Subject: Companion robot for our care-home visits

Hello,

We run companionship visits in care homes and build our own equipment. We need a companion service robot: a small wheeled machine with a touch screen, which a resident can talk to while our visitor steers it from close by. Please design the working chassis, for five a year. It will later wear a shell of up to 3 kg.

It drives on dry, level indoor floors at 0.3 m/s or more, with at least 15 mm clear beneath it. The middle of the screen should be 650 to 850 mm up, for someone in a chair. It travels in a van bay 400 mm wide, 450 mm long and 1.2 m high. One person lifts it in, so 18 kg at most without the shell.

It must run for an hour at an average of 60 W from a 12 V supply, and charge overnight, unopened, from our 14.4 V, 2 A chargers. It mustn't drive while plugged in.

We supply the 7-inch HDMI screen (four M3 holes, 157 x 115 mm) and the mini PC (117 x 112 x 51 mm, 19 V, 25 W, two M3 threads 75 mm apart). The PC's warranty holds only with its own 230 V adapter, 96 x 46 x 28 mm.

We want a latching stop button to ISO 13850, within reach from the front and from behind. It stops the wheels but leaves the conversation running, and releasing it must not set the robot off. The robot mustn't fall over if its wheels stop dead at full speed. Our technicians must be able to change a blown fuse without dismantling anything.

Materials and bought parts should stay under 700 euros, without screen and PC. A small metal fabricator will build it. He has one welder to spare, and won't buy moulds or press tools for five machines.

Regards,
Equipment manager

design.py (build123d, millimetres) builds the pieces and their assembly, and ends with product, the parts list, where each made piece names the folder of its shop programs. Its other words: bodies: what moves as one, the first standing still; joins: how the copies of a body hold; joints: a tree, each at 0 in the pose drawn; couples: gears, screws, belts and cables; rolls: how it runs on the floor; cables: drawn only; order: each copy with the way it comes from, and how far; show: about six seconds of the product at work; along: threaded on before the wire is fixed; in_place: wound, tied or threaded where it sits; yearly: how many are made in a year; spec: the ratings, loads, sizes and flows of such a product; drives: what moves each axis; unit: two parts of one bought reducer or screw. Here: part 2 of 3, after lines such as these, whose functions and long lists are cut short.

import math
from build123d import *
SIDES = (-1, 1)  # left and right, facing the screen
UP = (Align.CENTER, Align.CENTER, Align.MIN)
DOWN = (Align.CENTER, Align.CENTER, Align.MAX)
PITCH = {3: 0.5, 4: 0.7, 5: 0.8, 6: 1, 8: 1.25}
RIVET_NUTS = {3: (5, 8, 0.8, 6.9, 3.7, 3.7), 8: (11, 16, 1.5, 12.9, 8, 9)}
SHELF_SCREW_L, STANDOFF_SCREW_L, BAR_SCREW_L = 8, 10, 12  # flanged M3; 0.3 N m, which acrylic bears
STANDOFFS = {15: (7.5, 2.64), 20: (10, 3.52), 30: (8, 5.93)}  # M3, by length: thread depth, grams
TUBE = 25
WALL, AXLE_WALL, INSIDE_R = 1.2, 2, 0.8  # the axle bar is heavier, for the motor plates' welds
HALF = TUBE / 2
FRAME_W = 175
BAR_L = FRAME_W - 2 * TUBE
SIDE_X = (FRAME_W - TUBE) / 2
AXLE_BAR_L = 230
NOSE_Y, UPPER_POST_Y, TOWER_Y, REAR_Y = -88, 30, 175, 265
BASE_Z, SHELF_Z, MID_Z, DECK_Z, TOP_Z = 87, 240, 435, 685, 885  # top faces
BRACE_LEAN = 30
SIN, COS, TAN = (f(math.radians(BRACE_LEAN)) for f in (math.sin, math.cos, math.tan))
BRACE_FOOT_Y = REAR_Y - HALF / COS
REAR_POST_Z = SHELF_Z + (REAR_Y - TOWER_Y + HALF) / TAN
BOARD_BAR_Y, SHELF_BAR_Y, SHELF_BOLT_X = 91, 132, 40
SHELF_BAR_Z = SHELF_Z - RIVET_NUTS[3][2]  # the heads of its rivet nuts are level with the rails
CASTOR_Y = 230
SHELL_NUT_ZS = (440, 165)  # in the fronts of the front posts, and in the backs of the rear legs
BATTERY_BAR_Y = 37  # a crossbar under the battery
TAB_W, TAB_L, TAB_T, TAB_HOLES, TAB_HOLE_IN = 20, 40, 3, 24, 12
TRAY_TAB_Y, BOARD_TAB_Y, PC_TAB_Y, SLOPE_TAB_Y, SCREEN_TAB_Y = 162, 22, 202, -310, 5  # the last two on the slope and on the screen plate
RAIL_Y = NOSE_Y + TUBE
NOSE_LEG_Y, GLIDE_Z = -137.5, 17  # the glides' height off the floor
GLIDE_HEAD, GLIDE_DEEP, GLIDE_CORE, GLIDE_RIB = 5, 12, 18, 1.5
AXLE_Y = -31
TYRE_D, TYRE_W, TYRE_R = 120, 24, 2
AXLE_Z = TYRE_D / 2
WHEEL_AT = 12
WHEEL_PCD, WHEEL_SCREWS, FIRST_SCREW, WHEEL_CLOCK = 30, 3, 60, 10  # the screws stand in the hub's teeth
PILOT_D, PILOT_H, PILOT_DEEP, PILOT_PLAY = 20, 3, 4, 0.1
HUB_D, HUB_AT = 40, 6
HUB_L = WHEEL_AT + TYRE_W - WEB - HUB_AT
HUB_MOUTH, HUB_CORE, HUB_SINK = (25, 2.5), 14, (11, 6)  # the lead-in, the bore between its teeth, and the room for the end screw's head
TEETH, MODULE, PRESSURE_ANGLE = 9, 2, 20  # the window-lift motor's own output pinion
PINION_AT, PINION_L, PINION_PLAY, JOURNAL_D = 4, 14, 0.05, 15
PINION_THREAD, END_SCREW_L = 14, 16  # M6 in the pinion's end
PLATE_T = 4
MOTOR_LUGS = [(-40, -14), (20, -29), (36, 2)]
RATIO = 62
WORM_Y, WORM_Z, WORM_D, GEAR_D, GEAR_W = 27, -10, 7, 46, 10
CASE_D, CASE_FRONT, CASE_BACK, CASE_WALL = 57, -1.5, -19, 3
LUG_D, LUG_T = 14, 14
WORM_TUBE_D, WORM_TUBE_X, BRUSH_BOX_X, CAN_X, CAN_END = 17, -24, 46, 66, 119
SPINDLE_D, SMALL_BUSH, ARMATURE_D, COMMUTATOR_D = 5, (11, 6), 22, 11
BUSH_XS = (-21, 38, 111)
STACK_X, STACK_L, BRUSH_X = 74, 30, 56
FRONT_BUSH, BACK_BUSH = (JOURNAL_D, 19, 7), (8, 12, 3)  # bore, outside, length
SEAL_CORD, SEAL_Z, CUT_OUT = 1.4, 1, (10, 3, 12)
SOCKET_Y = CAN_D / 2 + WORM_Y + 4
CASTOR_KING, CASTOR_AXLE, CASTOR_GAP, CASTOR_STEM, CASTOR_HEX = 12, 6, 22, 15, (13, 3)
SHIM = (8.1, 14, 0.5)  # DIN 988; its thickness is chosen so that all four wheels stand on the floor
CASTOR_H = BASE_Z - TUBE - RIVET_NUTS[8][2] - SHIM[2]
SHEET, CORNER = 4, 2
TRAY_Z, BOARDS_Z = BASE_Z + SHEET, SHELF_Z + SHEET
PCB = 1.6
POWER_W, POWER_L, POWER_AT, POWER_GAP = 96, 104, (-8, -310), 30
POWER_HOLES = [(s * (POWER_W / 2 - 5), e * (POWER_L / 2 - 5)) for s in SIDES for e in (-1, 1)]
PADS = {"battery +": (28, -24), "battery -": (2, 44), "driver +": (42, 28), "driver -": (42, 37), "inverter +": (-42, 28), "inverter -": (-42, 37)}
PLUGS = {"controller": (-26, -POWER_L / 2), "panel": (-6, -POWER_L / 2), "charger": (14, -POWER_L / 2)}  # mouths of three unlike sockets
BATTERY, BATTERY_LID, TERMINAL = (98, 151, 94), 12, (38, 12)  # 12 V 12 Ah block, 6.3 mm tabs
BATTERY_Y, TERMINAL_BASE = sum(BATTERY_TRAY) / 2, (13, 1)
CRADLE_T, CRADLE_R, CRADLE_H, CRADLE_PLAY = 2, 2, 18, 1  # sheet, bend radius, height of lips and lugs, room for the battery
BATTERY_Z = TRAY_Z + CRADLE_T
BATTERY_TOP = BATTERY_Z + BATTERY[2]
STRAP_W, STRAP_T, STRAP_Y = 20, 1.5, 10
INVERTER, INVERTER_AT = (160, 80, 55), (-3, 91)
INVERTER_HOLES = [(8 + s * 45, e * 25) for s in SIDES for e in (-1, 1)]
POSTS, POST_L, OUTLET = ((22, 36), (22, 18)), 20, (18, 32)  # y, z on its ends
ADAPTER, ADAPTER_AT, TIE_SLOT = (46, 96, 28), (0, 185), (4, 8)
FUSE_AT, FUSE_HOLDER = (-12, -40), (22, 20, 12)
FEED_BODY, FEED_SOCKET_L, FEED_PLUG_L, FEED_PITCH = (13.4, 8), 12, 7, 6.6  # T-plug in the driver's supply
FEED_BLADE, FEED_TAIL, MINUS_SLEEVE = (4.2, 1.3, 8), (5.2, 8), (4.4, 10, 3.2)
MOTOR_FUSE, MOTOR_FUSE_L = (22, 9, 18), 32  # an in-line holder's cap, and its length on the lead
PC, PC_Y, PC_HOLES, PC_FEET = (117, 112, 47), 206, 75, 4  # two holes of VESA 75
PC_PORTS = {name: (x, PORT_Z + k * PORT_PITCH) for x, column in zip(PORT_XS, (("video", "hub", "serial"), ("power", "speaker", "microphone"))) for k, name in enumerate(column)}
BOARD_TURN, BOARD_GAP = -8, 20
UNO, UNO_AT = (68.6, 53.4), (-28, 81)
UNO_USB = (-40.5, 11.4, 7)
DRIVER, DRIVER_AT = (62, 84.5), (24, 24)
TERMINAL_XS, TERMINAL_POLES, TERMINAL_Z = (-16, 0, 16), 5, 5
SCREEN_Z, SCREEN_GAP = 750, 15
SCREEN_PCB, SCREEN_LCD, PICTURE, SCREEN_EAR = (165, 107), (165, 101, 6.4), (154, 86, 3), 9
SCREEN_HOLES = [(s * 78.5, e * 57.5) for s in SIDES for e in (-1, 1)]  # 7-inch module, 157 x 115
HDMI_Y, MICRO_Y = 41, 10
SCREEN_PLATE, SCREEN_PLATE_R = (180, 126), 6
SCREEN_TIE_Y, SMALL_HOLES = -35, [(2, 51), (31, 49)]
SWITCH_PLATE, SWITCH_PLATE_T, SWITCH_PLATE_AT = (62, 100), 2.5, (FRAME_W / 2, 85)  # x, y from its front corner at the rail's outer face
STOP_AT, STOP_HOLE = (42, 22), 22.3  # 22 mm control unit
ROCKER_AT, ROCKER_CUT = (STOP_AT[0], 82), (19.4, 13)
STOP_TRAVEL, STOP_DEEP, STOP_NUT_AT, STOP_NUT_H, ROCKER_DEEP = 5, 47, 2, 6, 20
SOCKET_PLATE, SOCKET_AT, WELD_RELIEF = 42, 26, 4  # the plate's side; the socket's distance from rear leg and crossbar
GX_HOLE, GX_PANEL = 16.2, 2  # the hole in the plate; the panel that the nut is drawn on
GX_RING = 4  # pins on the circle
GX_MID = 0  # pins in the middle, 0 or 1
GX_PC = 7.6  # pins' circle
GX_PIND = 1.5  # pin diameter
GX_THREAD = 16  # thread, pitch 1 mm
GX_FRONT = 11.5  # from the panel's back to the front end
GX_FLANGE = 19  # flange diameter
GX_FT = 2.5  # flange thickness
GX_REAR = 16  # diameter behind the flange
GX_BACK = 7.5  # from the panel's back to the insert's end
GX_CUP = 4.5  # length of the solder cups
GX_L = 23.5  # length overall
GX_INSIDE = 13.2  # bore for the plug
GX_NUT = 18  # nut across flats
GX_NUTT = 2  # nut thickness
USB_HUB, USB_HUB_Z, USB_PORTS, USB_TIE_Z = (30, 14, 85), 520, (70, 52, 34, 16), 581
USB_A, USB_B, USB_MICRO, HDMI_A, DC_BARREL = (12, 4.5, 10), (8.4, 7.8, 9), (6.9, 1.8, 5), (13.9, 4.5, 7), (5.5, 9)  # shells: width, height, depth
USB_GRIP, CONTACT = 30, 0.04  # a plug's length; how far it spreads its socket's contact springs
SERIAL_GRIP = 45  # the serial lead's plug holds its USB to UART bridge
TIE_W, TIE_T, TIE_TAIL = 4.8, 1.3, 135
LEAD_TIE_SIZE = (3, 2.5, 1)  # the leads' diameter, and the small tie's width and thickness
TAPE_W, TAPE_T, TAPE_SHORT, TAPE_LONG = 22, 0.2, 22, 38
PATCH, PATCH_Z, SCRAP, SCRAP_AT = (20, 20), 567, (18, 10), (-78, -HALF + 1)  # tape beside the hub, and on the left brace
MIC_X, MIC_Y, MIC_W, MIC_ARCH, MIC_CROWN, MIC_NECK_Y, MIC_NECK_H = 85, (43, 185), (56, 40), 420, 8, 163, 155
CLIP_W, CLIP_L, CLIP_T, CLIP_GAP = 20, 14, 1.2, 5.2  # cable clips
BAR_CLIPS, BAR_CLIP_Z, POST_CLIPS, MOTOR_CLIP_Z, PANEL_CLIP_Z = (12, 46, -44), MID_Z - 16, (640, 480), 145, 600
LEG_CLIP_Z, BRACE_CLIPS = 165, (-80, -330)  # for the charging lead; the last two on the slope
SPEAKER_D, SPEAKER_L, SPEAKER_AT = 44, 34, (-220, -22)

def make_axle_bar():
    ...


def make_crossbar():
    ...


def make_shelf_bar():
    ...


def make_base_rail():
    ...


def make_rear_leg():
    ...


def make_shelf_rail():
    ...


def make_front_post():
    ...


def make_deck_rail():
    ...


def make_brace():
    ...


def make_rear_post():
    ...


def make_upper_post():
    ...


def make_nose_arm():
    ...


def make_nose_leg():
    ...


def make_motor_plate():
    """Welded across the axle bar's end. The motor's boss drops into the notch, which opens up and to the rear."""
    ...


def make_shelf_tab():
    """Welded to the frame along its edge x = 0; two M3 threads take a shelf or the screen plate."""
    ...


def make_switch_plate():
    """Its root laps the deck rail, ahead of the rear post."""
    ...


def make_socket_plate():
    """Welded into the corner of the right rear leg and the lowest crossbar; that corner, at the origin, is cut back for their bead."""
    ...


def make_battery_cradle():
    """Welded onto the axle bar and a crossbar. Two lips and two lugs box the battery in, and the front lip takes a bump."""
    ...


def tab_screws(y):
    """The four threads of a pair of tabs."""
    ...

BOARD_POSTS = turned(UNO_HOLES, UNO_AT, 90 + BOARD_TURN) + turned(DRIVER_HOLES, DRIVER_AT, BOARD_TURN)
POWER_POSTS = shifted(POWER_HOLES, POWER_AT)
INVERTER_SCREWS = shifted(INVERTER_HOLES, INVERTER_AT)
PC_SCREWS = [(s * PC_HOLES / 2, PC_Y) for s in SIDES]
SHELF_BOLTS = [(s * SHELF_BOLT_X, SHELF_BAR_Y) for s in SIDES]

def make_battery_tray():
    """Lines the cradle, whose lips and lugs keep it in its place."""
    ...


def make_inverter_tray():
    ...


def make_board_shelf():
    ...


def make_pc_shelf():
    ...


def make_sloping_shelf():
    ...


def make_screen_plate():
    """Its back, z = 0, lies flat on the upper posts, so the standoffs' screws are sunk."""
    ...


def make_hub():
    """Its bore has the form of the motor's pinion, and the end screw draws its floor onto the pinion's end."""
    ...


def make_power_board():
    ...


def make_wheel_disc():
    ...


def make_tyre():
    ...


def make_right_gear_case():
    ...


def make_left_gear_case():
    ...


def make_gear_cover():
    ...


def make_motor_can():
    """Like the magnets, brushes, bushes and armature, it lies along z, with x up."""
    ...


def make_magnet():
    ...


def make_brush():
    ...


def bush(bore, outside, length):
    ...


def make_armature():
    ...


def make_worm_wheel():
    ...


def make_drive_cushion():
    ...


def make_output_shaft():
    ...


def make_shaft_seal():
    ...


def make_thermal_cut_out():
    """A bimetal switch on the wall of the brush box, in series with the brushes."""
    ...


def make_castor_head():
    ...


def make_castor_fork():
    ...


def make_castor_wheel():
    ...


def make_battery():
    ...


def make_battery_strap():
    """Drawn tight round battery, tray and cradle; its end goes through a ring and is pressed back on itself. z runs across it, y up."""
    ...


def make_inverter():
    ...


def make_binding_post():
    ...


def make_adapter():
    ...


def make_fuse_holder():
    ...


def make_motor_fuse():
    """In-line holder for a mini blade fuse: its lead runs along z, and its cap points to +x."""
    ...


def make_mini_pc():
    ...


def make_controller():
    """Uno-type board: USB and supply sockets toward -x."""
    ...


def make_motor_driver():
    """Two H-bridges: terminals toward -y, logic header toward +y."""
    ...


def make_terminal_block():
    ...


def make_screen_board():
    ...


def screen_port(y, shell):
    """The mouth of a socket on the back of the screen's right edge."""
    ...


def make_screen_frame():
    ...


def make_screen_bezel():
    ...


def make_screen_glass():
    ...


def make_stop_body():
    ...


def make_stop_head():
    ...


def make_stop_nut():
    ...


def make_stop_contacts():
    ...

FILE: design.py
def make_main_switch():
    long, wide = ROCKER_CUT[0] - 0.3, ROCKER_CUT[1] - 0.3
    with BuildPart() as switch:
        Box(21, 15, 2, align=UP)
        fillet(switch.edges().filter_by(Axis.Z), 1)
        Box(long, wide, 12.5, align=DOWN)
        with BuildSketch(Plane.XZ):
            Polygon((-8, 2), (8, 2), (8, 2.6), (0, 2.8), (-8, 5.5), align=None)  # rocker, switched on
            for s in SIDES:  # snap wedges
                Polygon((s * long / 2, -SWITCH_PLATE_T), (s * (long / 2 + 0.6), -SWITCH_PLATE_T - 0.1), (s * long / 2, -8), align=None)
        extrude(amount=5, both=True)
        with Locations((0, 0, -ROCKER_DEEP), (7, 0, -ROCKER_DEEP)):
            Box(0.8, 4.8, 8, align=UP)
    return switch.part


# The charging socket. Its pins: plus, minus, inhibit (the charger's plug bridges it to minus), and a spare.
def make_gx_shell():
    with BuildPart() as shell:
        with BuildSketch(Plane.XY.offset(-GX_BACK)):
            Circle(GX_REAR / 2)
        extrude(amount=GX_BACK)
        with BuildSketch(Plane.XY.offset(-GX_FT)):
            Circle(GX_FLANGE / 2)
        extrude(amount=GX_FT)
        with BuildSketch():
            Circle(GX_THREAD / 2)
        extrude(amount=GX_FRONT)
        chamfer(shell.faces().sort_by(Axis.Z)[-1].edges(), 0.4)
        Cylinder(GX_INSIDE / 2, 3 * GX_L, mode=Mode.SUBTRACT)
        with Locations((0, GX_INSIDE / 2, 0)):  # the slot for the plug's key
            Box(2.2, 1.2, GX_FRONT + 1, align=(Align.CENTER, Align.CENTER, Align.MIN), mode=Mode.SUBTRACT)
    return shell.part


def make_gx_insert():
    with BuildPart() as insert:
        with Locations((0, 0, -GX_BACK)):
            Cylinder(GX_INSIDE / 2 - 0.03, GX_BACK + 1, align=(Align.CENTER, Align.CENTER, Align.MIN))
        with PolarLocations(GX_PC / 2, GX_RING, start_angle=90 + 180 / GX_RING):
            Cylinder(GX_PIND / 2 + 0.03, 3 * GX_L, mode=Mode.SUBTRACT)
        if GX_MID:
            Cylinder(GX_PIND / 2 + 0.03, 3 * GX_L, mode=Mode.SUBTRACT)
    return insert.part


def make_gx_pins():
    with BuildPart() as pins:
        with BuildSketch(Plane.XY.offset(-GX_BACK - GX_CUP)) as ends:
            with PolarLocations(GX_PC / 2, GX_RING, start_angle=90 + 180 / GX_RING):
                Circle(GX_PIND / 2)
            if GX_MID:
                Circle(GX_PIND / 2)
        extrude(amount=GX_L - 2)
        chamfer(pins.faces().group_by(Axis.Z)[-1].edges(), 0.2 * GX_PIND)
        with BuildSketch(Plane.XY.offset(-GX_BACK - GX_CUP)):  # hollow ends for the solder
            with PolarLocations(GX_PC / 2, GX_RING, start_angle=90 + 180 / GX_RING):
                Circle(0.32 * GX_PIND)
            if GX_MID:
                Circle(0.32 * GX_PIND)
        extrude(amount=GX_CUP - 0.5, mode=Mode.SUBTRACT)
    return pins.part


def make_gx_nut():
    with BuildPart() as nut:
        with BuildSketch(Plane.XY.offset(2)):
            RegularPolygon(GX_NUT / 2, 6, major_radius=False)
            Circle(GX_THREAD / 2 + 0.04, mode=Mode.SUBTRACT)
        extrude(amount=GX_NUTT)
    return nut.part


def make_usb_hub():
    wide, deep, high = USB_HUB
    with BuildPart() as hub:
        with BuildSketch():
            RectangleRounded(wide, deep, 4)
        extrude(amount=high)
        fillet(hub.edges().group_by(Axis.Z)[-1] + hub.edges().group_by(Axis.Z)[0], 1.5)
        with Locations(*[Location((0, -deep / 2, z), (90, 0, 0)) for z in USB_PORTS], Location((0, 0, high))):
            Box(*USB_A, align=DOWN, mode=Mode.SUBTRACT)
    return hub.part


def plug(shell, grip, cable, length=USB_GRIP):
    """A moulded plug: the shell lies below z = 0, in its socket; the lead leaves at z = length."""
    with BuildPart() as part:
        with BuildSketch():
            RectangleRounded(*grip, 2)
        extrude(amount=length - 10)
        fillet(part.edges().group_by(Axis.Z)[-1], 1.5)
        with Locations((0, 0, length - 10)):
            Cone(cable / 2 + 1.2, cable / 2 + 0.4, 10, align=UP)
        with BuildSketch(Plane.XZ):  # the ribs of its bend relief
            with Locations((cable / 2 + 0.2, length - 5)), GridLocations(0, 2.5, 1, 3):
                Rectangle(2, 1, align=(Align.MIN, Align.CENTER))
        revolve(axis=Axis.Z, mode=Mode.SUBTRACT)
        if len(shell) == 2:
            Cylinder((shell[0] + CONTACT) / 2, shell[1], align=DOWN)
        else:
            Box(shell[0], shell[1] + CONTACT, shell[2], align=DOWN)
    return part.part


def make_hdmi_elbow():
    """In the frame of the screen's socket; it turns the lead back past the screen plate."""
    with BuildPart() as elbow:
        with Locations((0, 4, 0)):
            Box(21, 12, 21, align=(Align.CENTER, Align.MAX, Align.MIN))
        with Locations((0, 4, 9)):
            Box(21, 32, 12, align=(Align.CENTER, Align.MAX, Align.MIN))
        fillet(elbow.edges().filter_by(Axis.X).group_by(Axis.Z)[-1], 2)
        Box(HDMI_A[0], HDMI_A[1] + CONTACT, HDMI_A[2], align=DOWN)
    return elbow.part


def make_mains_plug():
    with BuildPart() as part:
        with BuildSketch():
            SlotOverall(35, 14)
        extrude(amount=18)
        fillet(part.edges().group_by(Axis.Z)[-1], 3)
        with GridLocations(19, 0, 2, 1):
            Cylinder((4 + CONTACT) / 2, 19, align=DOWN)
    return part.part


def make_motor_plug():
    with BuildPart() as part:
        Box(7, 14, 8, align=UP)
        fillet(part.edges().filter_by(Axis.Z), 1)
        Box(5 + CONTACT, 12, 10, align=DOWN)
    return part.part


def make_push_on():
    """Insulated 6.3 mm receptacle: the tab enters at z = 0."""
    with BuildPart() as part:
        with BuildSketch():
            RectangleRounded(9.5, 4.4, 1.5)
            Rectangle(6.3, 0.8 - CONTACT, mode=Mode.SUBTRACT)
        extrude(amount=9)
        with BuildSketch(Plane.XY.offset(9)):
            RectangleRounded(9.5, 4.4, 1.5)
        extrude(amount=2)
        with Locations((0, 0, 11)):
            Cylinder(3.4, 12, align=UP)
    return part.part


def feed_half(length, way):
    """One half of the T-plug, from its face z = 0 along way. Its blades, or their slots, stand as a T, so it mates one way round only."""
    wide, thick, long = FEED_BLADE
    with BuildPart() as half:
        with BuildSketch():
            RectangleRounded(*FEED_BODY, 1)
        extrude(amount=way * length)
        chamfer(half.edges().sort_by(Axis.Z).filter_by_position(Axis.Z, 0, 0), 0.3)
        with Locations(*[(0, s * FEED_BODY[1] / 2, way * z) for s in SIDES for z in range(2, length - 1, 2)]):  # grip ribs
            Box(FEED_BODY[0], 1, 0.8, mode=Mode.SUBTRACT)
        with Locations((0, 0, way * (length + FEED_TAIL[1] / 2))), GridLocations(FEED_PITCH, 0, 2, 1):
            Cylinder(FEED_TAIL[0] / 2, FEED_TAIL[1])
        with Locations(Location((-FEED_PITCH / 2, 0, 0), (0, 0, 90)), Location((FEED_PITCH / 2, 0, 0))):
            Box(wide, thick, long, align=DOWN, mode=Mode.ADD if way > 0 else Mode.SUBTRACT)
    return half.part


def make_feed_socket():
    return feed_half(FEED_SOCKET_L, -1)


def make_feed_plug():
    return feed_half(FEED_PLUG_L, 1)


def sleeve(d, length, bore):
    """A sleeve on a lead, about z = 0."""
    with BuildPart() as part:
        Cylinder(d / 2, length)
        chamfer(part.edges().filter_by(GeomType.CIRCLE), (d - bore) / 6)
        Hole(bore / 2)
    return part.part


def make_ferrite():
    with BuildPart() as ferrite:
        add(sleeve(15, 32, 3.5))
        with BuildSketch(Plane.XZ):
            with Locations((7.5, 0)), GridLocations(0, 4, 1, 6):
                Rectangle(1.4, 1.2)
        revolve(axis=Axis.Z, mode=Mode.SUBTRACT)
    return ferrite.part


def make_speaker():
    with BuildPart() as speaker:
        Cylinder(SPEAKER_D / 2, SPEAKER_L, align=UP)
        fillet(speaker.edges().group_by(Axis.Z)[-1], 3)
        with Locations((0, 0, SPEAKER_L)):
            Hole(SPEAKER_D / 2 - 5, 1)
            for r, count in ((5, 6), (10, 10), (14, 14)):
                with PolarLocations(r, count):
                    Hole(1.2, 3)
    return speaker.part


def make_microphone():
    """Desk microphone: an arched, ribbed foot with a gooseneck. z = 0 is its sole, y = 0 its front edge."""
    (front, rear), length, neck = MIC_W, MIC_Y[1] - MIC_Y[0], MIC_NECK_Y - MIC_Y[0]
    centre = 1 - math.sqrt(MIC_ARCH**2 - (length / 2) ** 2)
    crown = (MIC_CROWN**2 + (front / 2) ** 2) / (2 * MIC_CROWN)
    with BuildPart() as mic:
        with BuildSketch(Plane((0, length / 2, centre + MIC_ARCH), x_dir=(1, 0, 0), z_dir=(0, -1, 0))):
            with Locations((0, MIC_CROWN + 1.5 - crown)):
                Circle(crown)
                with PolarLocations(crown, 5, 68, 22):
                    Circle(0.6, mode=Mode.SUBTRACT)
            Rectangle(front + 2, 2 * MIC_CROWN, align=(Align.CENTER, Align.MIN), mode=Mode.INTERSECT)
        revolve(axis=Axis((0, length / 2, centre), (1, 0, 0)))
        with BuildSketch(Plane.XY.offset(-1)) as plan:
            Polygon((-front / 2, 0), (front / 2, 0), (front / 2 - 2, length / 2), (rear / 2, length), (-rear / 2, length), (2 - front / 2, length / 2), align=None)
            fillet(plan.vertices().group_by(Axis.Y)[-1], 14)
            fillet(plan.vertices().group_by(Axis.Y)[0], 2)
        extrude(amount=30, mode=Mode.INTERSECT)
        for y, deep, high in ((6.5, 11, 4.5), (neck, 22, 7)):  # two feet
            with Locations((0, y)):
                Box(rear - 4, deep, high, align=UP)
        with Locations((0, neck, 8)):
            Cone(12, 6, 25, align=UP)
        with BuildLine() as path:
            Spline((0, neck, 30), (4, neck, 68), (0, neck, 105), (0, neck - 6, MIC_NECK_H - 28), tangents=((0.1, 0, 1), (0, -0.4, 1)))
        with BuildSketch(Plane(path.line @ 0, z_dir=path.line % 0)):
            Circle(3)
        sweep()
        with Locations(Plane(path.line @ 1, z_dir=path.line % 1)), Locations((0, 0, -2)):  # capsule
            Cone(3.5, 6.5, 8, align=UP)
            with Locations((0, 0, 8)):
                Cylinder(6.5, 22, align=UP)
    return mic.part


def tape(drop):
    """Paper tape folded over a post's open top."""
    with BuildPart() as part:
        with Locations((0, 0, TAPE_T)):
            Box(TAPE_W, TUBE + 2 * TAPE_T, drop + TAPE_T, align=DOWN)
        Box(TAPE_W, TUBE, drop, align=DOWN, mode=Mode.SUBTRACT)
    return part.part


def patch(size):
    with BuildPart() as part:
        Box(*size, TAPE_T, align=UP)
    return part.part


def cable_tie(corners, tail=0):
    """A tie drawn shut round a polygon; its head sits at the first corner, and the tail leaves toward +y."""
    x, y = corners[0]
    with BuildPart() as tie:
        with BuildSketch() as loop:
            inside = Polygon(*corners, align=None, mode=Mode.PRIVATE)
            add(offset(inside, TIE_T, mode=Mode.PRIVATE))
            add(inside, mode=Mode.SUBTRACT)
        extrude(amount=TIE_W / 2, both=True)
        with Locations((x - 1, y + 2.8)):
            Box(6, 5.6, 7.9)
        if tail:
            with BuildSketch(Plane((x - 2, y + 5, 0), x_dir=(0, 1, 0), z_dir=(1, 0, 0)).rotated((0, 0, 3))):
                Rectangle(tail, TIE_W, align=(Align.MIN, Align.CENTER))
                with Locations((tail - 1, -1)):
                    Rectangle(13, TIE_W - 1.5, rotation=55, align=(Align.MIN, Align.CENTER))
            extrude(amount=-TIE_T)
    return tie.part


def screen_tie(tail):
    out = (SCREEN_PLATE[0] - FRAME_W) / 2
    return cable_tie([(-HALF, HALF), (-HALF - out, -HALF), (-HALF - out, -HALF - SHEET), (HALF, -HALF - SHEET), (HALF, HALF)], tail)


def make_cable_clip():
    """Stuck on with its face z = 0; the leads run along y, under a strap that ratchets down on them."""
    with BuildPart() as clip:
        Box(CLIP_W, CLIP_L, CLIP_T, align=UP)
        with BuildSketch(Plane.XZ) as strap:
            Rectangle(CLIP_W, CLIP_GAP + 2 * CLIP_T, align=(Align.CENTER, Align.MIN))
            fillet(strap.vertices().group_by(Axis.Y)[-1], 2 * CLIP_T)
            with Locations((0, CLIP_T + CLIP_GAP / 2)):
                RectangleRounded(CLIP_W - 2 * CLIP_T, CLIP_GAP, CLIP_T, mode=Mode.SUBTRACT)
        extrude(amount=CLIP_L / 4, both=True)
    return clip.part


def make_lead_tie():
    """Round a pair of leads that run along z."""
    lead_d, wide, thick = LEAD_TIE_SIZE
    with BuildPart() as tie:
        with BuildSketch():
            SlotCenterToCenter(lead_d + 0.4, lead_d + 2 * thick)
            SlotCenterToCenter(lead_d + 0.4, lead_d, mode=Mode.SUBTRACT)
        extrude(amount=wide / 2, both=True)
        with Locations((0, lead_d / 2)):
            Box(4, 3.5, wide + 2, align=(Align.CENTER, Align.MIN, Align.CENTER))
    return tie.part


def make_hub_tie():
    w, y = USB_HUB[0] / 2, -HALF - USB_HUB[1]
    return cable_tie([(-HALF, HALF), (-w, -HALF - 4), (-w, y + 2.3), (2.3 - w, y), (w - 2.3, y), (w, y + 2.3), (w, -HALF - 4), (HALF, HALF)])


def make_adapter_tie():
    w = ADAPTER[0] / 2
    return cable_tie([(-w, ADAPTER[2]), (-w, -SHEET), (w, -SHEET), (w, ADAPTER[2])])


# ======================================== Bought: fasteners, shank toward -z
def screw(kind, d, length):
    head_d, head_h, key = {("button", 4): (7.6, 2.2, 2.5), ("button", 5): (9.5, 2.75, 3), ("button", 6): (10.5, 3.3, 4), ("pan", 3): (5.6, 2.4, 0), ("sunk", 3): (6.72, 1.86, 2), ("flanged", 3): (5.2, 1.65, 2), ("cap", 6): (10, 6, 5)}[kind, d]
    with BuildPart() as part:
        Cylinder(d / 2, length, align=DOWN)
        chamfer(part.edges().sort_by(Axis.Z)[0], 0.6 * PITCH[d])
        if kind == "flanged":
            Cylinder(6.9 / 2, 0.7, align=UP)
        if kind == "sunk":
            Cone(d / 2, head_d / 2, head_h, align=DOWN)
        elif kind == "cap":
            Cylinder(head_d / 2, head_h, align=UP)
            chamfer(part.edges().sort_by(Axis.Z)[-1], 0.1 * d)
        else:
            with BuildSketch(Plane.XZ):
                with BuildLine():
                    rim = head_h * (0.15 if kind == "button" else 0.4)
                    Polyline((head_d / 4, head_h), (0, head_h), (0, 0), (head_d / 2, 0), (head_d / 2, rim))
                    RadiusArc((head_d / 4, head_h), (head_d / 2, rim), head_d / 2)
                make_face()
            revolve(axis=Axis.Z)
        with BuildSketch(Plane.XY.offset(0 if kind == "sunk" else head_h)):
            if key:
                RegularPolygon(key / 2, 6, major_radius=False)
            else:
                for angle in (0, 90):
                    Rectangle(d, 0.7, rotation=angle)
        extrude(amount=-0.35 * d, mode=Mode.SUBTRACT)
    return part.part


def rivet_nut(d):
    """As set in a tube: the head lies on z = 0, and the neck is folded to a collar behind the wall."""
    hole, head, high, deep, thread_l, neck = RIVET_NUTS[d]
    with BuildPart() as nut:
        Cylinder(head / 2, high, align=UP)
        Cylinder(hole / 2, deep, align=DOWN)
        chamfer(nut.edges().sort_by(Axis.Z)[0], 0.4)
        with Locations((0, 0, -WALL)):
            Cylinder(1.35 * hole / 2, hole - neck, align=DOWN)
        Hole(d / 2)
        with Locations((0, 0, thread_l - deep)):
            Cylinder(neck / 2, deep + high, align=UP, mode=Mode.SUBTRACT)
    return nut.part


def make_glide():
    """Ribbed insert for a tube's open end, which lies on z = 0; its foot is below."""
    inside = TUBE - 2 * WALL + CONTACT
    with BuildPart() as glide:
        with BuildSketch():
            RectangleRounded(TUBE, TUBE, CORNER + 1)
        extrude(amount=-GLIDE_HEAD)
        fillet(glide.edges().group_by(Axis.Z)[0], 2)
        Box(GLIDE_CORE, GLIDE_CORE, GLIDE_DEEP, align=UP)
        for z in (2, 6, 10):
            with BuildSketch(Plane.XY.offset(z)):
                RectangleRounded(inside, inside, CORNER)
            extrude(amount=GLIDE_RIB)
    return glide.part


def make_castor_washer():
    bore, outside, thick = SHIM
    with BuildPart() as shim:
        Cylinder(outside / 2, thick, align=UP)
        Hole(bore / 2)
    return shim.part


def standoff(length):
    across_flats, deep = 5.5, STANDOFFS[length][0]
    with BuildPart() as part:
        Cylinder(0.59 * across_flats, length, align=UP)
        chamfer(part.edges().filter_by(GeomType.CIRCLE), 0.08 * across_flats)
        with BuildSketch():
            RegularPolygon(across_flats / 2, 6, major_radius=False, rotation=30)
        extrude(amount=length, mode=Mode.INTERSECT)
        with Locations((0, 0, 0), (0, 0, length - deep)):
            Cylinder(3 / 2, deep, align=UP, mode=Mode.SUBTRACT)
    return part.part


# ======================================== Places
def in_side(side, y, z, rise):
    """A tube of a side frame that starts at y, z and rises at this angle from the rearward level."""
    return Plane((side * SIDE_X, y, z), x_dir=(0, math.cos(math.radians(rise)), math.sin(math.radians(rise))), z_dir=(1, 0, 0)).location


def across(y, top, length=BAR_L):
    return Plane((-length / 2, y, top - HALF), x_dir=(1, 0, 0), z_dir=(0, -1, 0)).location


def drive(side):
    return Plane((side * AXLE_BAR_L / 2, AXLE_Y, AXLE_Z), x_dir=(0, side, 0), z_dir=(side, 0, 0)).location


def rotor(side, x):
    """Along a motor's armature."""
    return drive(side) * Plane((side * x, WORM_Y, WORM_Z), x_dir=(0, 1, 0), z_dir=(side, 0, 0)).location


def wheel(side, z=0):
    return drive(side) * Location((0, 0, z), (0, 0, WHEEL_CLOCK + FIRST_SCREW))


def castor(side):
    return Location((side * SIDE_X, CASTOR_Y, CASTOR_H), (0, 0, -90))


def port(name):
    return ON_PC * Location((PC_PORTS[name][0], PC[1] / 2, PC_PORTS[name][1]), (-90, 0, 0))


def hub_port(z):
    return Location((SIDE_X, -USB_HUB[1], USB_HUB_Z + z), (90, 0, 0))


def on_lead(at, way):
    return Plane(at, z_dir=way).location


FLIP = Rot(180, 0, 0)
ON_SLOPE = Plane((0, REAR_Y, SHELF_Z), x_dir=(1, 0, 0), z_dir=(0, COS, SIN)).location
ON_POWER = ON_SLOPE * Pos(*POWER_AT, -POWER_GAP - PCB)
ON_PLATE = Location((0, UPPER_POST_Y, SCREEN_Z), (90, 0, 0))
ON_SCREEN = ON_PLATE * Pos(0, 0, SHEET + SCREEN_GAP)
ON_UNO = Location((*UNO_AT, BOARDS_Z + BOARD_GAP), (0, 0, 90 + BOARD_TURN))
ON_DRIVER = Location((*DRIVER_AT, BOARDS_Z + BOARD_GAP), (0, 0, BOARD_TURN))
ON_INVERTER = Pos(*INVERTER_AT, TRAY_Z)
ON_PC = Location((0, PC_Y, BOARDS_Z + PC_FEET), (0, 0, 180))
ON_STOP, ON_ROCKER = (Pos(*SWITCH_PLATE_AT, DECK_Z + SWITCH_PLATE_T) * Pos(*p) for p in (STOP_AT, ROCKER_AT))
ON_SOCKET_PLATE = Plane((BAR_L / 2, REAR_Y - GX_FRONT, BASE_Z), x_dir=(-1, 0, 0), z_dir=(0, 1, 0)).location
ON_SOCKET = ON_SOCKET_PLATE * Pos(SOCKET_AT, SOCKET_AT)
ON_SPEAKER = ON_SLOPE * Plane((BAR_L / 2, *SPEAKER_AT), z_dir=(-1, 0, 0)).location
HUB_TOP = Pos(SIDE_X, -USB_HUB[1] / 2, USB_HUB_Z + USB_HUB[2])
UNO_PLUG = ON_UNO * Plane(UNO_USB, x_dir=(0, 1, 0), z_dir=(-1, 0, 0)).location
HDMI_PLUG = ON_SCREEN * screen_port(HDMI_Y, HDMI_A).location
MICRO_PLUG = ON_SCREEN * screen_port(MICRO_Y, USB_MICRO).location
MAINS_PLUG = ON_INVERTER * Plane((INVERTER[0] / 2, *OUTLET), x_dir=(0, 1, 0), z_dir=(1, 0, 0)).location
BINDING_POSTS = [ON_INVERTER * Location((-INVERTER[0] / 2, y, z), (0, -90, 0)) for y, z in POSTS]
PUSH_ONS = [Location((s * TERMINAL[0], BATTERY_Y - BATTERY[1] / 2 + TERMINAL[1] + 2, BATTERY_TOP + 4), (-90, 0, 0)) for s in SIDES]
MOTOR_PLUGS = [rotor(s, CAN_X) * Pos(SOCKET_Y - WORM_Y, 0) for s in SIDES]
TERMINAL_BLOCKS = [ON_DRIVER * Pos(x, 4 - DRIVER[1] / 2, PCB) for x in TERMINAL_XS]
FERRITE = ((110, 3, 708), (-0.53, -0.25, -0.85))  # place on its lead, and way
LEFT_CRIMPS = [((-78, 104, 256), (-0.3, 0.95, -0.1)), ((-84, 98, 251), (-0.3, 0.95, -0.1))]
ON_FEED = Location((-24, 11, 282), (0, 0, 8)) * Rot(90, 0, 0)  # the socket is on the live side
ON_MINUS_SLEEVE = TERMINAL_BLOCKS[1] * Location((TERMINAL_POLES / 2, -11, TERMINAL_Z - PCB), (90, 0, 0))  # it marks the minus lead at the driver's terminal
LEAD_TIE = ((26, -44, 299), (0.2, 0.55, 0.8))
MOTOR_FUSES = [((-58, 47, 283), (-0.1, 1, 0)), ((101, 48, 145), (0.3, 1, 0))]  # left and right
TAB_PAIRS = [(Pos(0, 0, SHELF_Z), BOARD_TAB_Y), (Pos(0, 0, SHELF_Z), PC_TAB_Y), (ON_SLOPE, SLOPE_TAB_Y), (ON_PLATE, SCREEN_TAB_Y), (Pos(0, 0, BASE_Z), TRAY_TAB_Y)]
CLIPS = [*(Location((x, TUBE, BAR_CLIP_Z), (-90, 0, 0)) for x in BAR_CLIPS), *(Location((SIDE_X, TOWER_Y, z), (-90, 0, 0)) for z in POST_CLIPS),
         Location((FRAME_W / 2, HALF, MOTOR_CLIP_Z), (0, 90, 0)), Location((SIDE_X, TOWER_Y - TUBE, PANEL_CLIP_Z), (90, 0, 0)),
         Location((SIDE_X, REAR_Y - TUBE, LEG_CLIP_Z), (90, 0, 0)), *(ON_SLOPE * Location((FRAME_W / 2, y, -HALF), (0, 90, 0)) for y in BRACE_CLIPS)]

if __name__ == "__main__":
    axle_bar, crossbar, shelf_bar, base_rail, rear_leg, shelf_rail = make_axle_bar(), make_crossbar(), make_shelf_bar(), make_base_rail(), make_rear_leg(), make_shelf_rail()
    front_post, deck_rail, brace, rear_post, upper_post = make_front_post(), make_deck_rail(), make_brace(), make_rear_post(), make_upper_post()
    nose_arm, nose_leg, glide = make_nose_arm(), make_nose_leg(), make_glide()
    motor_plate, shelf_tab, hub, disc, tyre = make_motor_plate(), make_shelf_tab(), make_hub(), make_wheel_disc(), make_tyre()
    cover, can, magnet, brush, armature = make_gear_cover(), make_motor_can(), make_magnet(), make_brush(), make_armature()
    worm_wheel, cushion, shaft, seal, cut_out = make_worm_wheel(), make_drive_cushion(), make_output_shaft(), make_shaft_seal(), make_thermal_cut_out()
    small_bush, front_bush, back_bush = bush(SPINDLE_D, *SMALL_BUSH), bush(*FRONT_BUSH), bush(*BACK_BUSH)
    castor_head, castor_fork, castor_wheel, castor_washer = make_castor_head(), make_castor_fork(), make_castor_wheel(), make_castor_washer()
    castor_nut, tube_nut, motor_fuse = rivet_nut(8), rivet_nut(3), make_motor_fuse()
    post, block, push_on, motor_plug, crimp = make_binding_post(), make_terminal_block(), make_push_on(), make_motor_plug(), sleeve(6, 26, 3.2)
    usb_plug, clip, short_tape = plug(USB_A, (16, 8), 3.5), make_cable_clip(), tape(TAPE_SHORT)
    motor_screw, wheel_screw, end_screw = screw("button", 6, 16), screw("button", 5, 16), screw("cap", 6, END_SCREW_L)
    shelf_screw, standoff_screw, inverter_screw = screw("flanged", 3, SHELF_SCREW_L), screw("flanged", 3, STANDOFF_SCREW_L), screw("button", 4, 10)
    sunk_screw, board_screw, bar_screw = screw("sunk", 3, 10), screw("pan", 3, 6), screw("flanged", 3, BAR_SCREW_L)
    board_post, power_post, screen_post = standoff(BOARD_GAP), standoff(POWER_GAP), standoff(SCREEN_GAP)

    assembly = Compound(children=[
        across(NOSE_Y + HALF, BASE_Z, AXLE_BAR_L) * axle_bar,  # Axle bar-1
        *[in_side(s, RAIL_Y, BASE_Z - HALF, 0) * base_rail for s in SIDES],  # Base rail
        *[in_side(s, HALF, BASE_Z, 90) * front_post for s in SIDES],  # Front post
        *[in_side(s, REAR_Y - HALF, BASE_Z - HALF, 90) * rear_leg for s in SIDES],  # Rear leg
        *[in_side(s, TUBE, SHELF_Z - HALF, 0) * shelf_rail for s in SIDES],  # Shelf rail
        *[in_side(s, BRACE_FOOT_Y, SHELF_Z, 90 + BRACE_LEAN) * brace for s in SIDES],  # Brace
        *[in_side(s, HALF, DECK_Z - HALF, 0) * deck_rail for s in SIDES],  # Deck rail
        *[in_side(s, TOWER_Y - HALF, REAR_POST_Z, 90) * rear_post for s in SIDES],  # Rear post
        *[in_side(s, UPPER_POST_Y + HALF, DECK_Z, 90) * upper_post for s in SIDES],  # Upper post
        *[in_side(s, NOSE_Y, BASE_Z - HALF, 180) * nose_arm for s in SIDES],  # Nose arm
        *[in_side(s, NOSE_LEG_Y, BASE_Z - HALF, 270) * nose_leg for s in SIDES],  # Nose leg
        *[Pos(s * SIDE_X, NOSE_LEG_Y, GLIDE_Z + GLIDE_HEAD) * glide for s in SIDES],  # Glide
        *[across(y, top) * crossbar for y, top in ((REAR_Y - HALF, BASE_Z), (HALF, MID_Z), (HALF, DECK_Z), (TOWER_Y - HALF, TOP_Z), (BATTERY_BAR_Y, BASE_Z), (BOARD_BAR_Y, SHELF_Z), (REAR_Y - HALF, SHELF_Z))],  # Crossbar
        across(SHELF_BAR_Y, SHELF_BAR_Z) * shelf_bar,  # Shelf bar-1
        Pos(0, BATTERY_Y, BASE_Z) * make_battery_cradle(),  # Battery cradle-1
        *[drive(1) * Pos(0, 0, z) * motor_plate for z in (-AXLE_BAR_L - PLATE_T, 0)],  # Motor plate
        *[face * Location((s * BAR_L / 2, y, -TAB_T), (0, 0, 90 + 90 * s)) * shelf_tab for face, y in TAB_PAIRS for s in SIDES],  # Shelf tab
        Pos(*SWITCH_PLATE_AT, DECK_Z) * make_switch_plate(),  # Switch plate-1
        ON_SOCKET_PLATE * make_socket_plate(),  # Socket plate-1
        drive(-1) * make_left_gear_case(),  # Left gear case-1
        drive(1) * make_right_gear_case(),  # Right gear case-1
        *[drive(s) * cover for s in SIDES],  # Gear cover
        *[rotor(s, CAN_X) * can for s in SIDES],  # Motor can
        *[rotor(s, STACK_X) * Rot(0, 0, a) * magnet for s in SIDES for a in (0, 180)],  # Magnet
        *[rotor(s, BRUSH_X) * Rot(0, 0, a) * brush for s in SIDES for a in (0, 180)],  # Carbon brush
        *[rotor(s, BRUSH_X) * cut_out for s in SIDES],  # Thermal cut-out
        *[rotor(s, x) * small_bush for s in SIDES for x in BUSH_XS],  # Armature bush
        *[drive(s) * Pos(0, 0, PLATE_T - 1 - FRONT_BUSH[2]) * front_bush for s in SIDES],  # Output bush
        *[drive(s) * Pos(0, 0, CASE_BACK - BACK_BUSH[2]) * back_bush for s in SIDES],  # Cover bush
        *[rotor(s, 0) * armature for s in SIDES],  # Armature
        *[wheel(s) * worm_wheel for s in SIDES],  # Worm wheel
        *[wheel(s) * cushion for s in SIDES],  # Drive cushion
        *[wheel(s) * shaft for s in SIDES],  # Output shaft
        *[wheel(s, SEAL_Z) * seal for s in SIDES],  # Shaft seal
        *[drive(s) * Pos(s * x, y, PLATE_T) * motor_screw for s in SIDES for x, y in MOTOR_LUGS],  # Motor screw
        *[wheel(s, HUB_AT) * hub for s in SIDES],  # Hub
        *[wheel(s, HUB_AT + HUB_L + PILOT_H - HUB_SINK[1]) * end_screw for s in SIDES],  # End screw
        *[wheel(s, WHEEL_AT) * disc for s in SIDES],  # Wheel disc
        *[wheel(s, WHEEL_AT) * tyre for s in SIDES],  # Tyre
        *[wheel(s, WHEEL_AT + TYRE_W) * at * wheel_screw for s in SIDES for at in PolarLocations(WHEEL_PCD / 2, WHEEL_SCREWS, FIRST_SCREW)],  # Wheel screw
        *[Pos(s * SIDE_X, CASTOR_Y, BASE_Z - TUBE) * FLIP * castor_nut for s in SIDES],  # Castor nut
        *[Location((s * SIDE_X, y, z), (a, 0, 0)) * castor_nut for y, z, a in ((0, SHELL_NUT_ZS[0], 90), (REAR_Y, SHELL_NUT_ZS[1], -90)) for s in SIDES],  # Shell nut
        *[castor(s) * castor_washer for s in SIDES],  # Castor washer
        *[castor(s) * castor_head for s in SIDES],  # Castor head
        *[castor(s) * castor_fork for s in SIDES],  # Castor fork
        *[castor(s) * castor_wheel for s in SIDES],  # Castor wheel

        Pos(0, 0, BASE_Z + CRADLE_T) * make_battery_tray(),  # Battery tray-1
        Pos(0, 0, BASE_Z) * make_inverter_tray(),  # Inverter tray-1
        Pos(0, 0, SHELF_Z) * make_board_shelf(),  # Board shelf-1
        Pos(0, 0, SHELF_Z) * make_pc_shelf(),  # PC shelf-1
        ON_SLOPE * make_sloping_shelf(),  # Sloping shelf-1
        ON_PLATE * make_screen_plate(),  # Screen plate-1
        Pos(0, BATTERY_Y, BATTERY_Z) * make_battery(),  # Battery-1
        Location((0, STRAP_Y, BASE_Z), (90, 0, 0)) * make_battery_strap(),  # Battery strap-1
        PUSH_ONS[0] * push_on,  # Red push-on-1
        PUSH_ONS[1] * push_on,  # Clear push-on-1
        Pos(*FUSE_AT, BATTERY_TOP - 0.3) * make_fuse_holder(),  # Fuse holder-1
        ON_INVERTER * make_inverter(),  # Inverter-1
        BINDING_POSTS[0] * post,  # Red binding post-1
        BINDING_POSTS[1] * post,  # Black binding post-1
        MAINS_PLUG * make_mains_plug(),  # Mains plug-1
        Pos(*ADAPTER_AT, TRAY_Z) * make_adapter(),  # PC adapter-1
        Location((*ADAPTER_AT, TRAY_Z), (90, 0, 0)) * make_adapter_tie(),  # Adapter tie-1
        ON_PC * make_mini_pc(),  # Mini PC-1
        port("power") * plug(DC_BARREL, (10, 10), 3.5),  # DC plug-1
        port("video") * plug(HDMI_A, (20, 10), 5),  # HDMI plug-1
        *[port(name) * usb_plug for name in ("hub", "microphone", "speaker")],  # USB plug
        port("serial") * plug(USB_A, (18, 10), 3, SERIAL_GRIP),  # Serial plug-1
        ON_UNO * make_controller(),  # Controller-1
        UNO_PLUG * plug(USB_B, (12, 11), 4),  # USB-B plug-1
        ON_DRIVER * make_motor_driver(),  # Motor driver-1
        *[at * block for at in TERMINAL_BLOCKS],  # Terminal block
        *[at * motor_plug for at in MOTOR_PLUGS],  # Motor plug
        *[Plane(at, x_dir=(0, 0, 1), z_dir=way).location * motor_fuse for at, way in MOTOR_FUSES],  # Motor fuse
        ON_FEED * make_feed_socket(),  # Feed socket-1
        ON_FEED * make_feed_plug(),  # Feed plug-1
        ON_MINUS_SLEEVE * sleeve(*MINUS_SLEEVE),  # Minus sleeve-1
        Plane(LEAD_TIE[0], x_dir=Vector(0, 1, 0).cross(Vector(LEAD_TIE[1])), z_dir=LEAD_TIE[1]).location * make_lead_tie(),  # Lead tie-1
        on_lead(*LEFT_CRIMPS[0]) * crimp,  # Red crimp-1
        on_lead(*LEFT_CRIMPS[1]) * crimp,  # Blue crimp-1
        ON_POWER * make_power_board(),  # Power board-1
        ON_SPEAKER * make_speaker(),  # Speaker-1
        ON_STOP * make_stop_body(),  # Stop button body-1
        ON_STOP * make_stop_head(),  # Stop button head-1
        ON_STOP * Pos(0, 0, STOP_NUT_AT - SWITCH_PLATE_T) * make_stop_nut(),  # Stop button nut-1
        ON_STOP * make_stop_contacts(),  # Stop button contacts-1
        ON_ROCKER * make_main_switch(),  # Main switch-1
        ON_SOCKET * make_gx_shell(),  # Charging socket-1
        ON_SOCKET * make_gx_insert(),  # Charging socket insert-1
        ON_SOCKET * make_gx_pins(),  # Charging socket pins-1
        ON_SOCKET * Pos(0, 0, SWITCH_PLATE_T - GX_PANEL) * make_gx_nut(),  # Charging socket nut-1
        ON_SCREEN * make_screen_board(),  # Screen board-1
        ON_SCREEN * Pos(0, 0, PCB) * make_screen_frame(),  # Screen frame-1
        ON_SCREEN * Pos(0, 0, PCB + SCREEN_LCD[2]) * make_screen_bezel(),  # Screen bezel-1
        ON_SCREEN * Pos(0, PICTURE[2], PCB + SCREEN_LCD[2]) * make_screen_glass(),  # Screen glass-1
        HDMI_PLUG * make_hdmi_elbow(),  # HDMI elbow-1
        MICRO_PLUG * plug(USB_MICRO, (10.6, 6.4), 3),  # Micro USB plug-1
        on_lead(*FERRITE) * make_ferrite(),  # Ferrite-1
        Pos(-SIDE_X, UPPER_POST_Y + HALF, SCREEN_Z + SCREEN_TIE_Y) * screen_tie(TIE_TAIL),  # Left screen tie-1
        Location((SIDE_X, UPPER_POST_Y + HALF, SCREEN_Z + SCREEN_TIE_Y), (0, 180, 0)) * screen_tie(0),  # Right screen tie-1
        *[at * clip for at in CLIPS],  # Cable clip
        Pos(SIDE_X, -USB_HUB[1] / 2, USB_HUB_Z) * make_usb_hub(),  # USB hub-1
        *[at * usb_plug for at in (HUB_TOP, hub_port(USB_PORTS[1]), hub_port(USB_PORTS[2]))],  # USB plug
        Location((SIDE_X, HALF, USB_TIE_Z), (0, 180, 0)) * make_hub_tie(),  # Hub tie-1
        Pos(-SIDE_X, UPPER_POST_Y + HALF, TOP_Z) * tape(TAPE_LONG),  # Long tape-1
        *[Pos(s * SIDE_X, y, TOP_Z) * short_tape for s, y in ((-1, TOWER_Y - HALF), (1, TOWER_Y - HALF), (1, UPPER_POST_Y + HALF))],  # Tape
        Location((BAR_L / 2, HALF, PATCH_Z), (0, -90, 0)) * patch(PATCH),  # Tape patch-1
        ON_SLOPE * Location((-FRAME_W / 2, *SCRAP_AT), (0, -90, 0)) * patch(SCRAP),  # Tape scrap-1
        Pos(MIC_X, MIC_Y[0], TOP_Z + TAPE_T) * make_microphone(),  # Microphone-1
        *[Pos(*p, BOARDS_Z) * board_post for p in BOARD_POSTS],  # Board standoff
        *[ON_SLOPE * Pos(*p, -POWER_GAP) * power_post for p in POWER_POSTS],  # Power standoff
        *[ON_PLATE * Pos(*p, SHEET) * screen_post for p in SCREEN_HOLES],  # Screen standoff
        *[Pos(*p, SHELF_Z) * FLIP * standoff_screw for p in BOARD_POSTS + PC_SCREWS],  # Standoff screw
        *[ON_SLOPE * Pos(*p, SHEET) * standoff_screw for p in POWER_POSTS],  # Standoff screw
        *[ON_PLATE * Pos(*p) * FLIP * sunk_screw for p in SCREEN_HOLES],  # Sunk screw
        *[Pos(*p, BOARDS_Z + BOARD_GAP + PCB) * board_screw for p in BOARD_POSTS],  # Board screw
        *[ON_POWER * Pos(*p) * FLIP * board_screw for p in POWER_HOLES],  # Board screw
        *[ON_SCREEN * Pos(*p, PCB) * board_screw for p in SCREEN_HOLES],  # Board screw
        *[Pos(*p, BASE_Z) * FLIP * inverter_screw for p in INVERTER_SCREWS],  # Inverter screw
        *[face * Pos(*p, SHEET) * shelf_screw for face, y in TAB_PAIRS for p in tab_screws(y)],  # Shelf screw
        *[Pos(*p, BOARDS_Z) * bar_screw for p in SHELF_BOLTS],  # Bar screw
        *[Pos(*p, SHELF_BAR_Z) * tube_nut for p in SHELF_BOLTS],  # Tube nut
    ])


# ======================================== Product
def each(name, first, last=None):
    """Names of copies: each("Hub", 2) is both hubs, each("Shelf screw", 5, 8) those four."""
    return [f"{name}-{k}" for k in (range(first, last + 1) if last else range(1, first + 1))]


def made(name, material, finish):
    return {name: {"folder": name.lower().replace(" ", "_"), "material": material, "finish": finish}}


def bought(name, material, finish, grams, **more):
    return {"bought": name, "material": material, "finish": finish, "grams": grams, **more}


def thread(d, start, end, male=False, pitch=None):
    return {"male": male, "d": d, "pitch": pitch or PITCH[d], "from": list(start), "to": list(end)}


def brass_standoff(length, finish):
    deep, grams = STANDOFFS[length]
    return bought(f"hexagon standoff M3 x {length}, female-female, 5.5 across flats, brass", "brass", finish, grams, threads=[thread(3, (0, 0, 0), (0, 0, deep)), thread(3, (0, 0, length), (0, 0, length - deep))])


def flanged_screw(length, grams):
    return bought(f"flanged button head screw ISO 7380-2 M3 x {length}, with locking patch", "zinc steel", "zinc steel", grams, threads=[thread(3, (0, 0, 0), (0, 0, -length), male=True)])


def set_nut(d, sheet, grams):
    deep, thread_l = RIVET_NUTS[d][3:5]
    return bought(f"blind rivet nut M{d}, flat head, sheet {sheet}, steel", "zinc steel", "zinc steel", grams, set=True, threads=[thread(d, (0, 0, thread_l - deep), (0, 0, -deep))])


def at(place, x=0, y=0, z=0):
    return tuple((place * Pos(x, y, z)).position)


def outward(place):
    return Vector(at(place, z=1)) - Vector(at(place))


def out_of(place, z=USB_GRIP, straight=10):
    """Two points of a lead that leaves a plug."""
    return [at(place, z=z), at(place, z=z + straight)]


def through(sleeve_at, length):
    return [at(on_lead(*sleeve_at), z=e * length / 2) for e in (-1, -0.4, 0.4, 1)]


def pad(name):
    """A wire that is soldered into the power board from its solder side."""
    return [at(ON_POWER, *PADS[name], z) for z in (0, -8)]


def plugged(socket, x=0):
    """A wire that ends in a socket of the power board, so far beside its middle."""
    return [at(ON_POWER, PLUGS[socket][0] + x, PLUGS[socket][1] - y, PCB + 3) for y in (12, -5)]


def pole(block, side):
    """A wire in a terminal of the motor driver."""
    return [at(TERMINAL_BLOCKS[block], side * TERMINAL_POLES / 2, y, TERMINAL_Z - PCB) for y in (-1, -11)]


def feed_tail(side, length):
    """A wire on a solder tag of the T-plug's half that has this length."""
    return [at(ON_FEED, side * FEED_PITCH / 2, 0, length + math.copysign(z, length)) for z in (0, FEED_TAIL[1] / 2, FEED_TAIL[1], FEED_TAIL[1] + 8)]


def clipped(clip, x=0):
    """A lead in a cable clip, so far beside its middle."""
    return [at(CLIPS[clip], x, e * CLIP_L / 2, CLIP_T + CLIP_GAP / 2) for e in (-1, 1)]


def beside(points, dx=0, dy=0, dz=0):
    return [(x + dx, y + dy, z + dz) for x, y, z in points]


def lead(d, finish, *points):
    return {"d": d, "finish": finish, "through": [["frame", [round(v, 1) for v in p]] for p in points]}


def put(copies, way, travel):
    return {"put": copies if isinstance(copies, list) else [copies], "from": list(way), "travel": travel}


def both(name, way, travel):
    """The left copy from the left and the right one from the right, or both from one way."""
    return [put(f"{name}-{k}", (s * way[0], *way[1:]), travel) for k, s in NUMBERED]


def motor(k):
    """All parts of the left (1) or right (2) motor."""
    singles = ("Gear cover", "Motor can", "Output bush", "Cover bush", "Thermal cut-out", "Armature", "Worm wheel", "Drive cushion", "Output shaft", "Shaft seal")
    return [CASES[k - 1], *(f"{n}-{k}" for n in singles), *each("Magnet", 2 * k - 1, 2 * k), *each("Carbon brush", 2 * k - 1, 2 * k), *each("Armature bush", 3 * k - 2, 3 * k)]


NUMBERED = ((1, -1), (2, 1))
HANDS = ((1, -1, "left"), (2, 1, "right"))
CASES = ("Left gear case-1", "Right gear case-1")
ABOVE, BELOW, FRONT, BEHIND, LEFT, RIGHT = (0, 0, 1), (0, 0, -1), (0, -1, 0), (0, 1, 0), (-1, 0, 0), (1, 0, 0)
OUTWARD, OFF_SLOPE, UNDER_SLOPE = RIGHT, (0, COS, SIN), (0, -COS, -SIN)
STEEL, BLACK = "mild steel S235", "black paint"
GREEN_WIRE, RED_WIRE, BLACK_WIRE, GREY_WIRE, WHITE_WIRE = "#12805c plastic", "#b3202a plastic", "black rubber", "#8c8c8c plastic", "#d8d6cc plastic"
MOTOR = f"window-lift motor 12 V 20 W with worm gearbox {RATIO}:1 and a pinion of {TEETH} teeth, module {MODULE}, tapped M6, 60 rpm, 3 N m, 5 A, stall 15 A"
WHEEL = f"moulded robot drive wheel {TYRE_D} x {TYRE_W}, rubber tread keyed to a nylon disc, pilot {PILOT_D}, {WHEEL_SCREWS} holes on {WHEEL_PCD}, 40 kg"
GX = "GX aviation connector, 16 mm panel socket, 4 pins, 125 V, 5 A"
T_PLUG = "polarised two-pole T-plug and socket, 50 A, solder tags under heat-shrink sleeves"
CASTOR = "swivel castor, stem 50 x 18, M8 x 15, low, 30 kg"
SCREEN = "7-inch HDMI touch display 1024 x 600, 5 V 3 W"
STOP = "emergency stop button 22 mm, 40 mm head, twist release, 1 NC"
INVERTER_UNIT = "inverter 12 V to 230 V 500 W with fan and low-voltage cut-out"
DRIVER_UNIT = "two-channel DC motor driver 5 to 30 V, 10 A, 30 A peak"
TUBES = ("Axle bar", "Crossbar", "Shelf bar", "Base rail", "Rear leg", "Shelf rail", "Front post", "Deck rail", "Brace", "Rear post", "Upper post", "Nose arm", "Nose leg")
FUSE_ENDS = [(FUSE_AT[0] + s * FUSE_HOLDER[0] / 2, FUSE_AT[1], BATTERY_TOP + FUSE_HOLDER[2] / 2) for s in SIDES]
ADAPTER_ENDS = [(ADAPTER_AT[0] + s * 8, ADAPTER_AT[1] + ADAPTER[1] / 2, TRAY_Z + ADAPTER[2] / 2) for s in SIDES]
LEFT_PLUS = [(-9, -40, 267), (-31, -40, 272), (-50, -20, 272), (-54, 8, 281), *through(MOTOR_FUSES[0], MOTOR_FUSE_L), (-65, 76, 275)]
LEFT_MINUS = [(-9, -44, 267), (-31, -44, 268), (-52, -24, 262), (-58, 16, 262), (-65, 46, 264), (-75, 72, 257)]
RIGHT_PAIR = [(36, -48, 264), (44, -68, 244), (62, -58, 212), (76, -32, 176), (88, -11, 152)], [(111, 85, 133), (108, 83, 115)]  # before its clip, and at the motor
RIGHT_BY_FUSE = {-1: [(95, 44, 141)], 1: through(MOTOR_FUSES[1], MOTOR_FUSE_L)}
PLUS_PAIR = [(19, -61, 205), (25, -70, 232), (30, -64, 275), (41, -42, 318), (34, -10, 352), (22, 20, 386)], [(8, 32, 452), (8, 42, 481)]
MINUS_PAIR = [(24, -46, 214), (15, -64, 232), (19, -62, 272), *through(LEAD_TIE, 8), (33, -26, 326), (46, 10, 364), (44, 26, 394)], [(35, 44, 446), (16, 72, 448)]
FEED_PAIR = [(42, 64, 458), (49, 37, 446)], [(52, 36, 386), (43, 56, 335), (17, 67, 308), (-12, 64, 294)]
# from the switch plate to the power board: switch, its terminal, pin of the socket
PANEL_WIRES = [(ON_ROCKER, (0, 0, -ROCKER_DEEP), -3.75), (ON_ROCKER, (7, 0, -ROCKER_DEEP), -1.25), (ON_STOP, (0, 14, -STOP_DEEP), 1.25), (ON_STOP, (0, -14, -STOP_DEEP), 3.75)]
HANK = [(60, 178, 604), (52, 162, 574), (64, 144, 558), (72, 141, 543), (64, 141, 523), (50, 143, 518), (33, 146, 535), (41, 146, 555), (57, 138, 557), (66, 136, 542), (58, 137, 528), (47, 152, 522), (55, 176, 506)]  # the microphone's spare lead

product = {
    "name": "Companion service robot",
    "yearly": 5,
    "pieces": {
        **{k: v for n in (*TUBES, "Motor plate", "Shelf tab", "Switch plate", "Socket plate", "Battery cradle") for k, v in made(n, STEEL, BLACK).items()},
        **{k: v for n in ("Battery tray", "Inverter tray", "Board shelf", "PC shelf", "Sloping shelf") for k, v in made(n, "acrylic", "clear").items()},
        **made("Screen plate", "acetal (POM)", "black plastic"),
        **made("Hub", "free-cutting steel 11SMnPb30", "zinc steel"),
        **made("Power board", "FR4", "#8a5230 plastic"),
        **{n: bought(MOTOR, "PBT-GF30", "black plastic", 75, threads=[thread(6, (s * x, y, 0), (s * x, y, -LUG_T)) for x, y in MOTOR_LUGS]) for n, s in (("Left gear case", -1), ("Right gear case", 1))},
        "Gear cover": bought(MOTOR, "steel DC01", "zinc steel", 30),
        "Motor can": bought(MOTOR, "steel DC01", "zinc steel", 120),
        "Magnet": bought(MOTOR, "ferrite", "dark grey", 40),
        "Carbon brush": bought(MOTOR, "carbon", "dark grey", 1.5),
        "Armature bush": bought(MOTOR, "sintered bronze", "bronze", 3),
        "Output bush": bought(MOTOR, "sintered bronze", "bronze", 5),
        "Cover bush": bought(MOTOR, "sintered bronze", "bronze", 1.3),
        "Armature": bought(MOTOR, "steel and copper", "copper", 135),
        "Worm wheel": bought(MOTOR, "acetal (POM)", "white plastic", 15),
        "Drive cushion": bought(MOTOR, "rubber NBR", "black rubber", 5),
        "Output shaft": bought(MOTOR, "steel C45", "bright steel", 65, threads=[thread(6, (0, 0, PINION_AT + PINION_L), (0, 0, PINION_AT + PINION_L - PINION_THREAD))]),
        "Shaft seal": bought(MOTOR, "rubber NBR", "black rubber", 0.1),
        "Thermal cut-out": bought(MOTOR, "brass", "nickel", 1),
        "Wheel disc": bought(WHEEL, "PA6", "black plastic", 130),
        "Tyre": bought(WHEEL, "rubber", "#2b3fa8 rubber", 80),
        "Castor head": bought(CASTOR, "zinc steel", "zinc steel", 30, threads=[thread(8, (0, 0, 0), (0, 0, CASTOR_STEM), male=True)]),
        "Castor fork": bought(CASTOR, "zinc steel", "blackened steel", 45),
        "Castor wheel": bought(CASTOR, "rubber", "dark grey rubber", 32),
        "Battery": bought("sealed lead-acid battery 12 V 12 Ah, 151 x 98 x 94", "ABS", "black plastic", 3500),
        "Battery strap": bought("hook-and-loop cinch strap 20 x 500 with ring, nylon webbing", "fabric", "black rubber", 10),
        "Red push-on": bought("insulated push-on receptacle 6.3, 30 A, red", "brass", "#d8303c plastic", 2),
        "Clear push-on": bought("insulated push-on receptacle 6.3, 30 A, clear", "brass", "nickel", 2),
        "Fuse holder": bought("in-line blade fuse holder with 30 A fuse", "PA6", "#e0d820 plastic", 10),
        "Motor fuse": bought("in-line mini blade fuse holder, 20 A, with 7.5 A fuse", "PVC", "black plastic", 6),
        "Inverter": bought(INVERTER_UNIT, "aluminium 6063-T6", "#86b040 paint", 480, threads=[thread(4, (*p, 0), (*p, 8)) for p in INVERTER_HOLES]),
        "Red binding post": bought(INVERTER_UNIT, "brass", "red plastic", 8),
        "Black binding post": bought(INVERTER_UNIT, "brass", "black plastic", 8),
        "Mains plug": bought("flat mains plug CEE 7/16, 2.5 A, moulded on its cord", "PVC", "black plastic", 14),
        "PC adapter": bought("desktop power supply 230 V to 19 V, 65 W, class II", "PC", "black plastic", 200),
        "Mini PC": bought("mini PC 117 x 112 x 51, 19 V 25 W, with fan", "aluminium", "black plastic", 520, threads=[thread(3, (s * PC_HOLES / 2, 0, -PC_FEET), (s * PC_HOLES / 2, 0, 8 - PC_FEET)) for s in SIDES]),
        "DC plug": bought("DC plug 5.5 x 2.5, moulded on its cord", "PVC", "black plastic", 4),
        "HDMI plug": bought("HDMI plug, type A, moulded on a 5 mm cable", "PVC", "black plastic", 8),
        "HDMI elbow": bought("HDMI plug, type A, angled, moulded on a 5 mm cable", "PVC", "dark grey plastic", 12),
        "USB plug": bought("USB plug, USB-A, moulded on a 3.5 mm cable, 2 A", "PVC", "black plastic", 6),
        "Serial plug": bought("USB to TTL serial cable, 5 V, with the UART bridge moulded into its USB-A plug", "PVC", "black plastic", 9),
        "USB-B plug": bought("USB plug, USB-B, moulded on a 4 mm cable", "PVC", "#c8c4a0 plastic", 6),
        "Micro USB plug": bought("USB plug, micro-B, moulded on a 3 mm cable, 2 A", "PVC", "black plastic", 3),
        "Ferrite": bought("ferrite sleeve 15 x 32, moulded on its cable", "ferrite", "black plastic", 14),
        "Controller": bought("microcontroller board, Uno type, ATmega328P, 7 to 12 V 0.5 W", "FR4", "#164a8c plastic", 25),
        "Motor driver": bought(DRIVER_UNIT, "FR4", "#1c1c1e plastic", 45),
        "Terminal block": bought(DRIVER_UNIT, "PA6", "#2f9c6c plastic", 3),
        "Motor plug": bought("two-pole keyed plug, 20 A", "PA6", "white plastic", 3),
        "Feed socket": bought(T_PLUG, "PA6", "#e06a78 plastic", 2.5),
        "Feed plug": bought(T_PLUG, "PA6", "#e06a78 plastic", 2.5),
        "Minus sleeve": bought("heat-shrink sleeve 4.8, 10 long, black", "HDPE", "black plastic", 0.1),
        "Lead tie": bought("cable tie 2.5 x 100, nylon, 80 N", "PA6", "white plastic", 0.2, flexible=True),
        "Red crimp": bought("insulated bullet connector pair 4 mm, 15 A, red", "brass", "#e06a78 plastic", 2),
        "Blue crimp": bought("insulated bullet connector pair 4 mm, 15 A, blue", "brass", "#3a6ad0 plastic", 2),
